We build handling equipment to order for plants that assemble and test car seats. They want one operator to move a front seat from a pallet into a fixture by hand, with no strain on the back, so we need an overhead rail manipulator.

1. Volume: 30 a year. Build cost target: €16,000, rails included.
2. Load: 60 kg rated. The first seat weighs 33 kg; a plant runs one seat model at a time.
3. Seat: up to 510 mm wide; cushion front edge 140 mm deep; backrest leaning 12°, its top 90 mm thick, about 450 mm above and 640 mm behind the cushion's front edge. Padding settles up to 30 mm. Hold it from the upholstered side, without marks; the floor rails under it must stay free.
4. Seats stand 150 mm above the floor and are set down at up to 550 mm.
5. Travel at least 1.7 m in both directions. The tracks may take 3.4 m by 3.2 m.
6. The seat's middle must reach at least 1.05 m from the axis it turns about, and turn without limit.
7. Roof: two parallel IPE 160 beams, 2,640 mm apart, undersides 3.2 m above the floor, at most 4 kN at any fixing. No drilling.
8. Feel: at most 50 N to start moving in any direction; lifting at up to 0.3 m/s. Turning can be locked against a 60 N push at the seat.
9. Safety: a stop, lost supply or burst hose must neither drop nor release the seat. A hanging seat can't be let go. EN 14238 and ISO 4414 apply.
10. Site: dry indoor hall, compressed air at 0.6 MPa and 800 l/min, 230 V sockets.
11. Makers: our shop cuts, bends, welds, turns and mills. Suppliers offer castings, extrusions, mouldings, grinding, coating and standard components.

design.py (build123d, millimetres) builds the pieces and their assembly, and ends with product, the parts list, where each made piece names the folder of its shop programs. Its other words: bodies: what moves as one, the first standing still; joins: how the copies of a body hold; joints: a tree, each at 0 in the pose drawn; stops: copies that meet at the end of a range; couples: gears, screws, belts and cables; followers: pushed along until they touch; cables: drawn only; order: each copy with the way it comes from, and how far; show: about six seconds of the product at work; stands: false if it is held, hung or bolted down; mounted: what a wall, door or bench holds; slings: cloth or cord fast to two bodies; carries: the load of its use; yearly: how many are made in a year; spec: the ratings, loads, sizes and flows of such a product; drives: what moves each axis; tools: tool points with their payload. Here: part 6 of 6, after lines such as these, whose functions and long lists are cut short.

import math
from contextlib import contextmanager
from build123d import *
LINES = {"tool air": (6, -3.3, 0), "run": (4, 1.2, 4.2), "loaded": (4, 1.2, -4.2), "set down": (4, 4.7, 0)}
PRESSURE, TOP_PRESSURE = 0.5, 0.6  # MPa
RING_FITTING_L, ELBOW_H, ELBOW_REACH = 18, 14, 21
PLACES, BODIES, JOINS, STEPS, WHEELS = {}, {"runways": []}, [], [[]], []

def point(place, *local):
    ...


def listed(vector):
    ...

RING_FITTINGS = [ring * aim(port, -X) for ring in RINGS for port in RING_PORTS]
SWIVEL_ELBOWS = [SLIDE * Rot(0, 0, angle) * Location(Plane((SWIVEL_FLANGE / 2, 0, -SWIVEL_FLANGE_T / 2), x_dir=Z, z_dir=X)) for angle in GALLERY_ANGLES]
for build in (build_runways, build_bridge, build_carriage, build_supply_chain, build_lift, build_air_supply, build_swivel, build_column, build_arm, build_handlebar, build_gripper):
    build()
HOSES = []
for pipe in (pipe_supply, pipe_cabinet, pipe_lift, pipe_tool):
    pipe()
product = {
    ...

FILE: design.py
    # All-air control: there is no electrical supply and no circuit board. Site air, 0.6 MPa and 800 l/min, comes to the inlet on the bridge.
    # Supply, 14 mm: inlet, supply chain, shut-off valve and filter-regulator (0.5 MPa); 10 mm on to the distributor in the cabinet.
    # Lift: the empty regulator (0.25 MPa) and the loaded one (up to 0.38 MPa, steadied by the reservoir) feed the selector, which pilots the flow amplifier;
    #   12 mm from there through the lowering valve to the blocking valve, which is screwed into the cylinder's port.
    # Four lines pass conduit, energy chain, swivel galleries and air rings: tool air (6 mm) and three signals (4 mm), each either on or off.
    #   Run, from the stop button, passes the supply sensor (supply over 0.45 MPa) and the line sensor (lift line over 0.15 MPa) and opens the blocking valve;
    #     a second later the lock valve opens the rail brake. A stop, a sagging supply or a burst hose shuts both, while the selector still holds (to 0.2 MPa).
    #   Loaded, from the seat sensor and the hook valve in series, makes the selector take the loaded pressure. If a seat is lost, the logic block drops run.
    #   Set down: the two buttons that open the clamp first take loaded off. While the cylinder bears more than 0.27 MPa, the set-down sensor has the lowering valve
    #     bleed it, so a hanging seat only sinks at 150 mm/s. The pressure falls once the seat rests; then set down comes on, and only then does the clamp open.
    #     That sensor draws its air from the rail brake's line, so a locked lift never counts as set down.
    #     The height valve, a second hook valve, passes set down only while the slide bar presses it; near the lower stop it vents the signal.
    # Logic block: brake valve and brake (6 mm), clamp valve and clamp cylinder (2 x 6 mm), the two sensors, gauge and indicator (4 mm),
    #   and the control stations: two supplies and five returns (4 mm), which run on through the boxes. The knob sets the slew brake.
    # Clamp: the left button with the lower right one shuts it, with the upper right one opens it. It moves only while both are held, until it grips;
    #   then the logic block keeps it pulling (825 N), and the check valve in its port keeps it shut when the air fails.
    # Stop button: vents run, which locks the lift both ways, and applies the slew brake; the clamp stays where it is.
    "cables": HOSES,
    "order": STEPS[0],
    # z = 0 lies under the seat at the top of the lift; the shop's floor is some 600 lower
    "show": [
        {"move": {"lift": -350}, "seconds": 1.2},
        {"move": {"clamp": 100}, "seconds": 0.6},
        {"move": {"clamp": -15}, "seconds": 0.6},
        {"move": {"lift": 0, "carriage travel": 500}, "seconds": 1.2},
        {"move": {"slew": 100, "bridge travel": -1000}, "seconds": 1.6},
        {"move": {"lift": -400, "carriage travel": -300}, "seconds": 1.2},
    ],
    "stands": False,
    "mounted": [name for name in BODIES["runways"] if name.startswith("Beam claw")],
    "carries": [{"on": ["Shoe-1"], "newtons": 600}],
    "spec": {
        "grams": 280000,  # an estimate: 180 kg for the manipulator and 100 kg for rails and hangers, without the seat
        "loads": [{"in": name, "bar": 10 * TOP_PRESSURE} for name in ("Cylinder barrel-1", "Reservoir shell-1")],
        "flows": [{"of": "air", "bar": 10 * TOP_PRESSURE, "in": listed(point(elbow, ELBOW_REACH - 2, 0, ELBOW_H)), "out": listed(point(fitting, 0, 0, RING_FITTING_L - 2)), "bore": tube / 2}
                  for (tube, _, _), elbow, fitting in zip(LINES.values(), SWIVEL_ELBOWS, RING_FITTINGS)],
    },
}
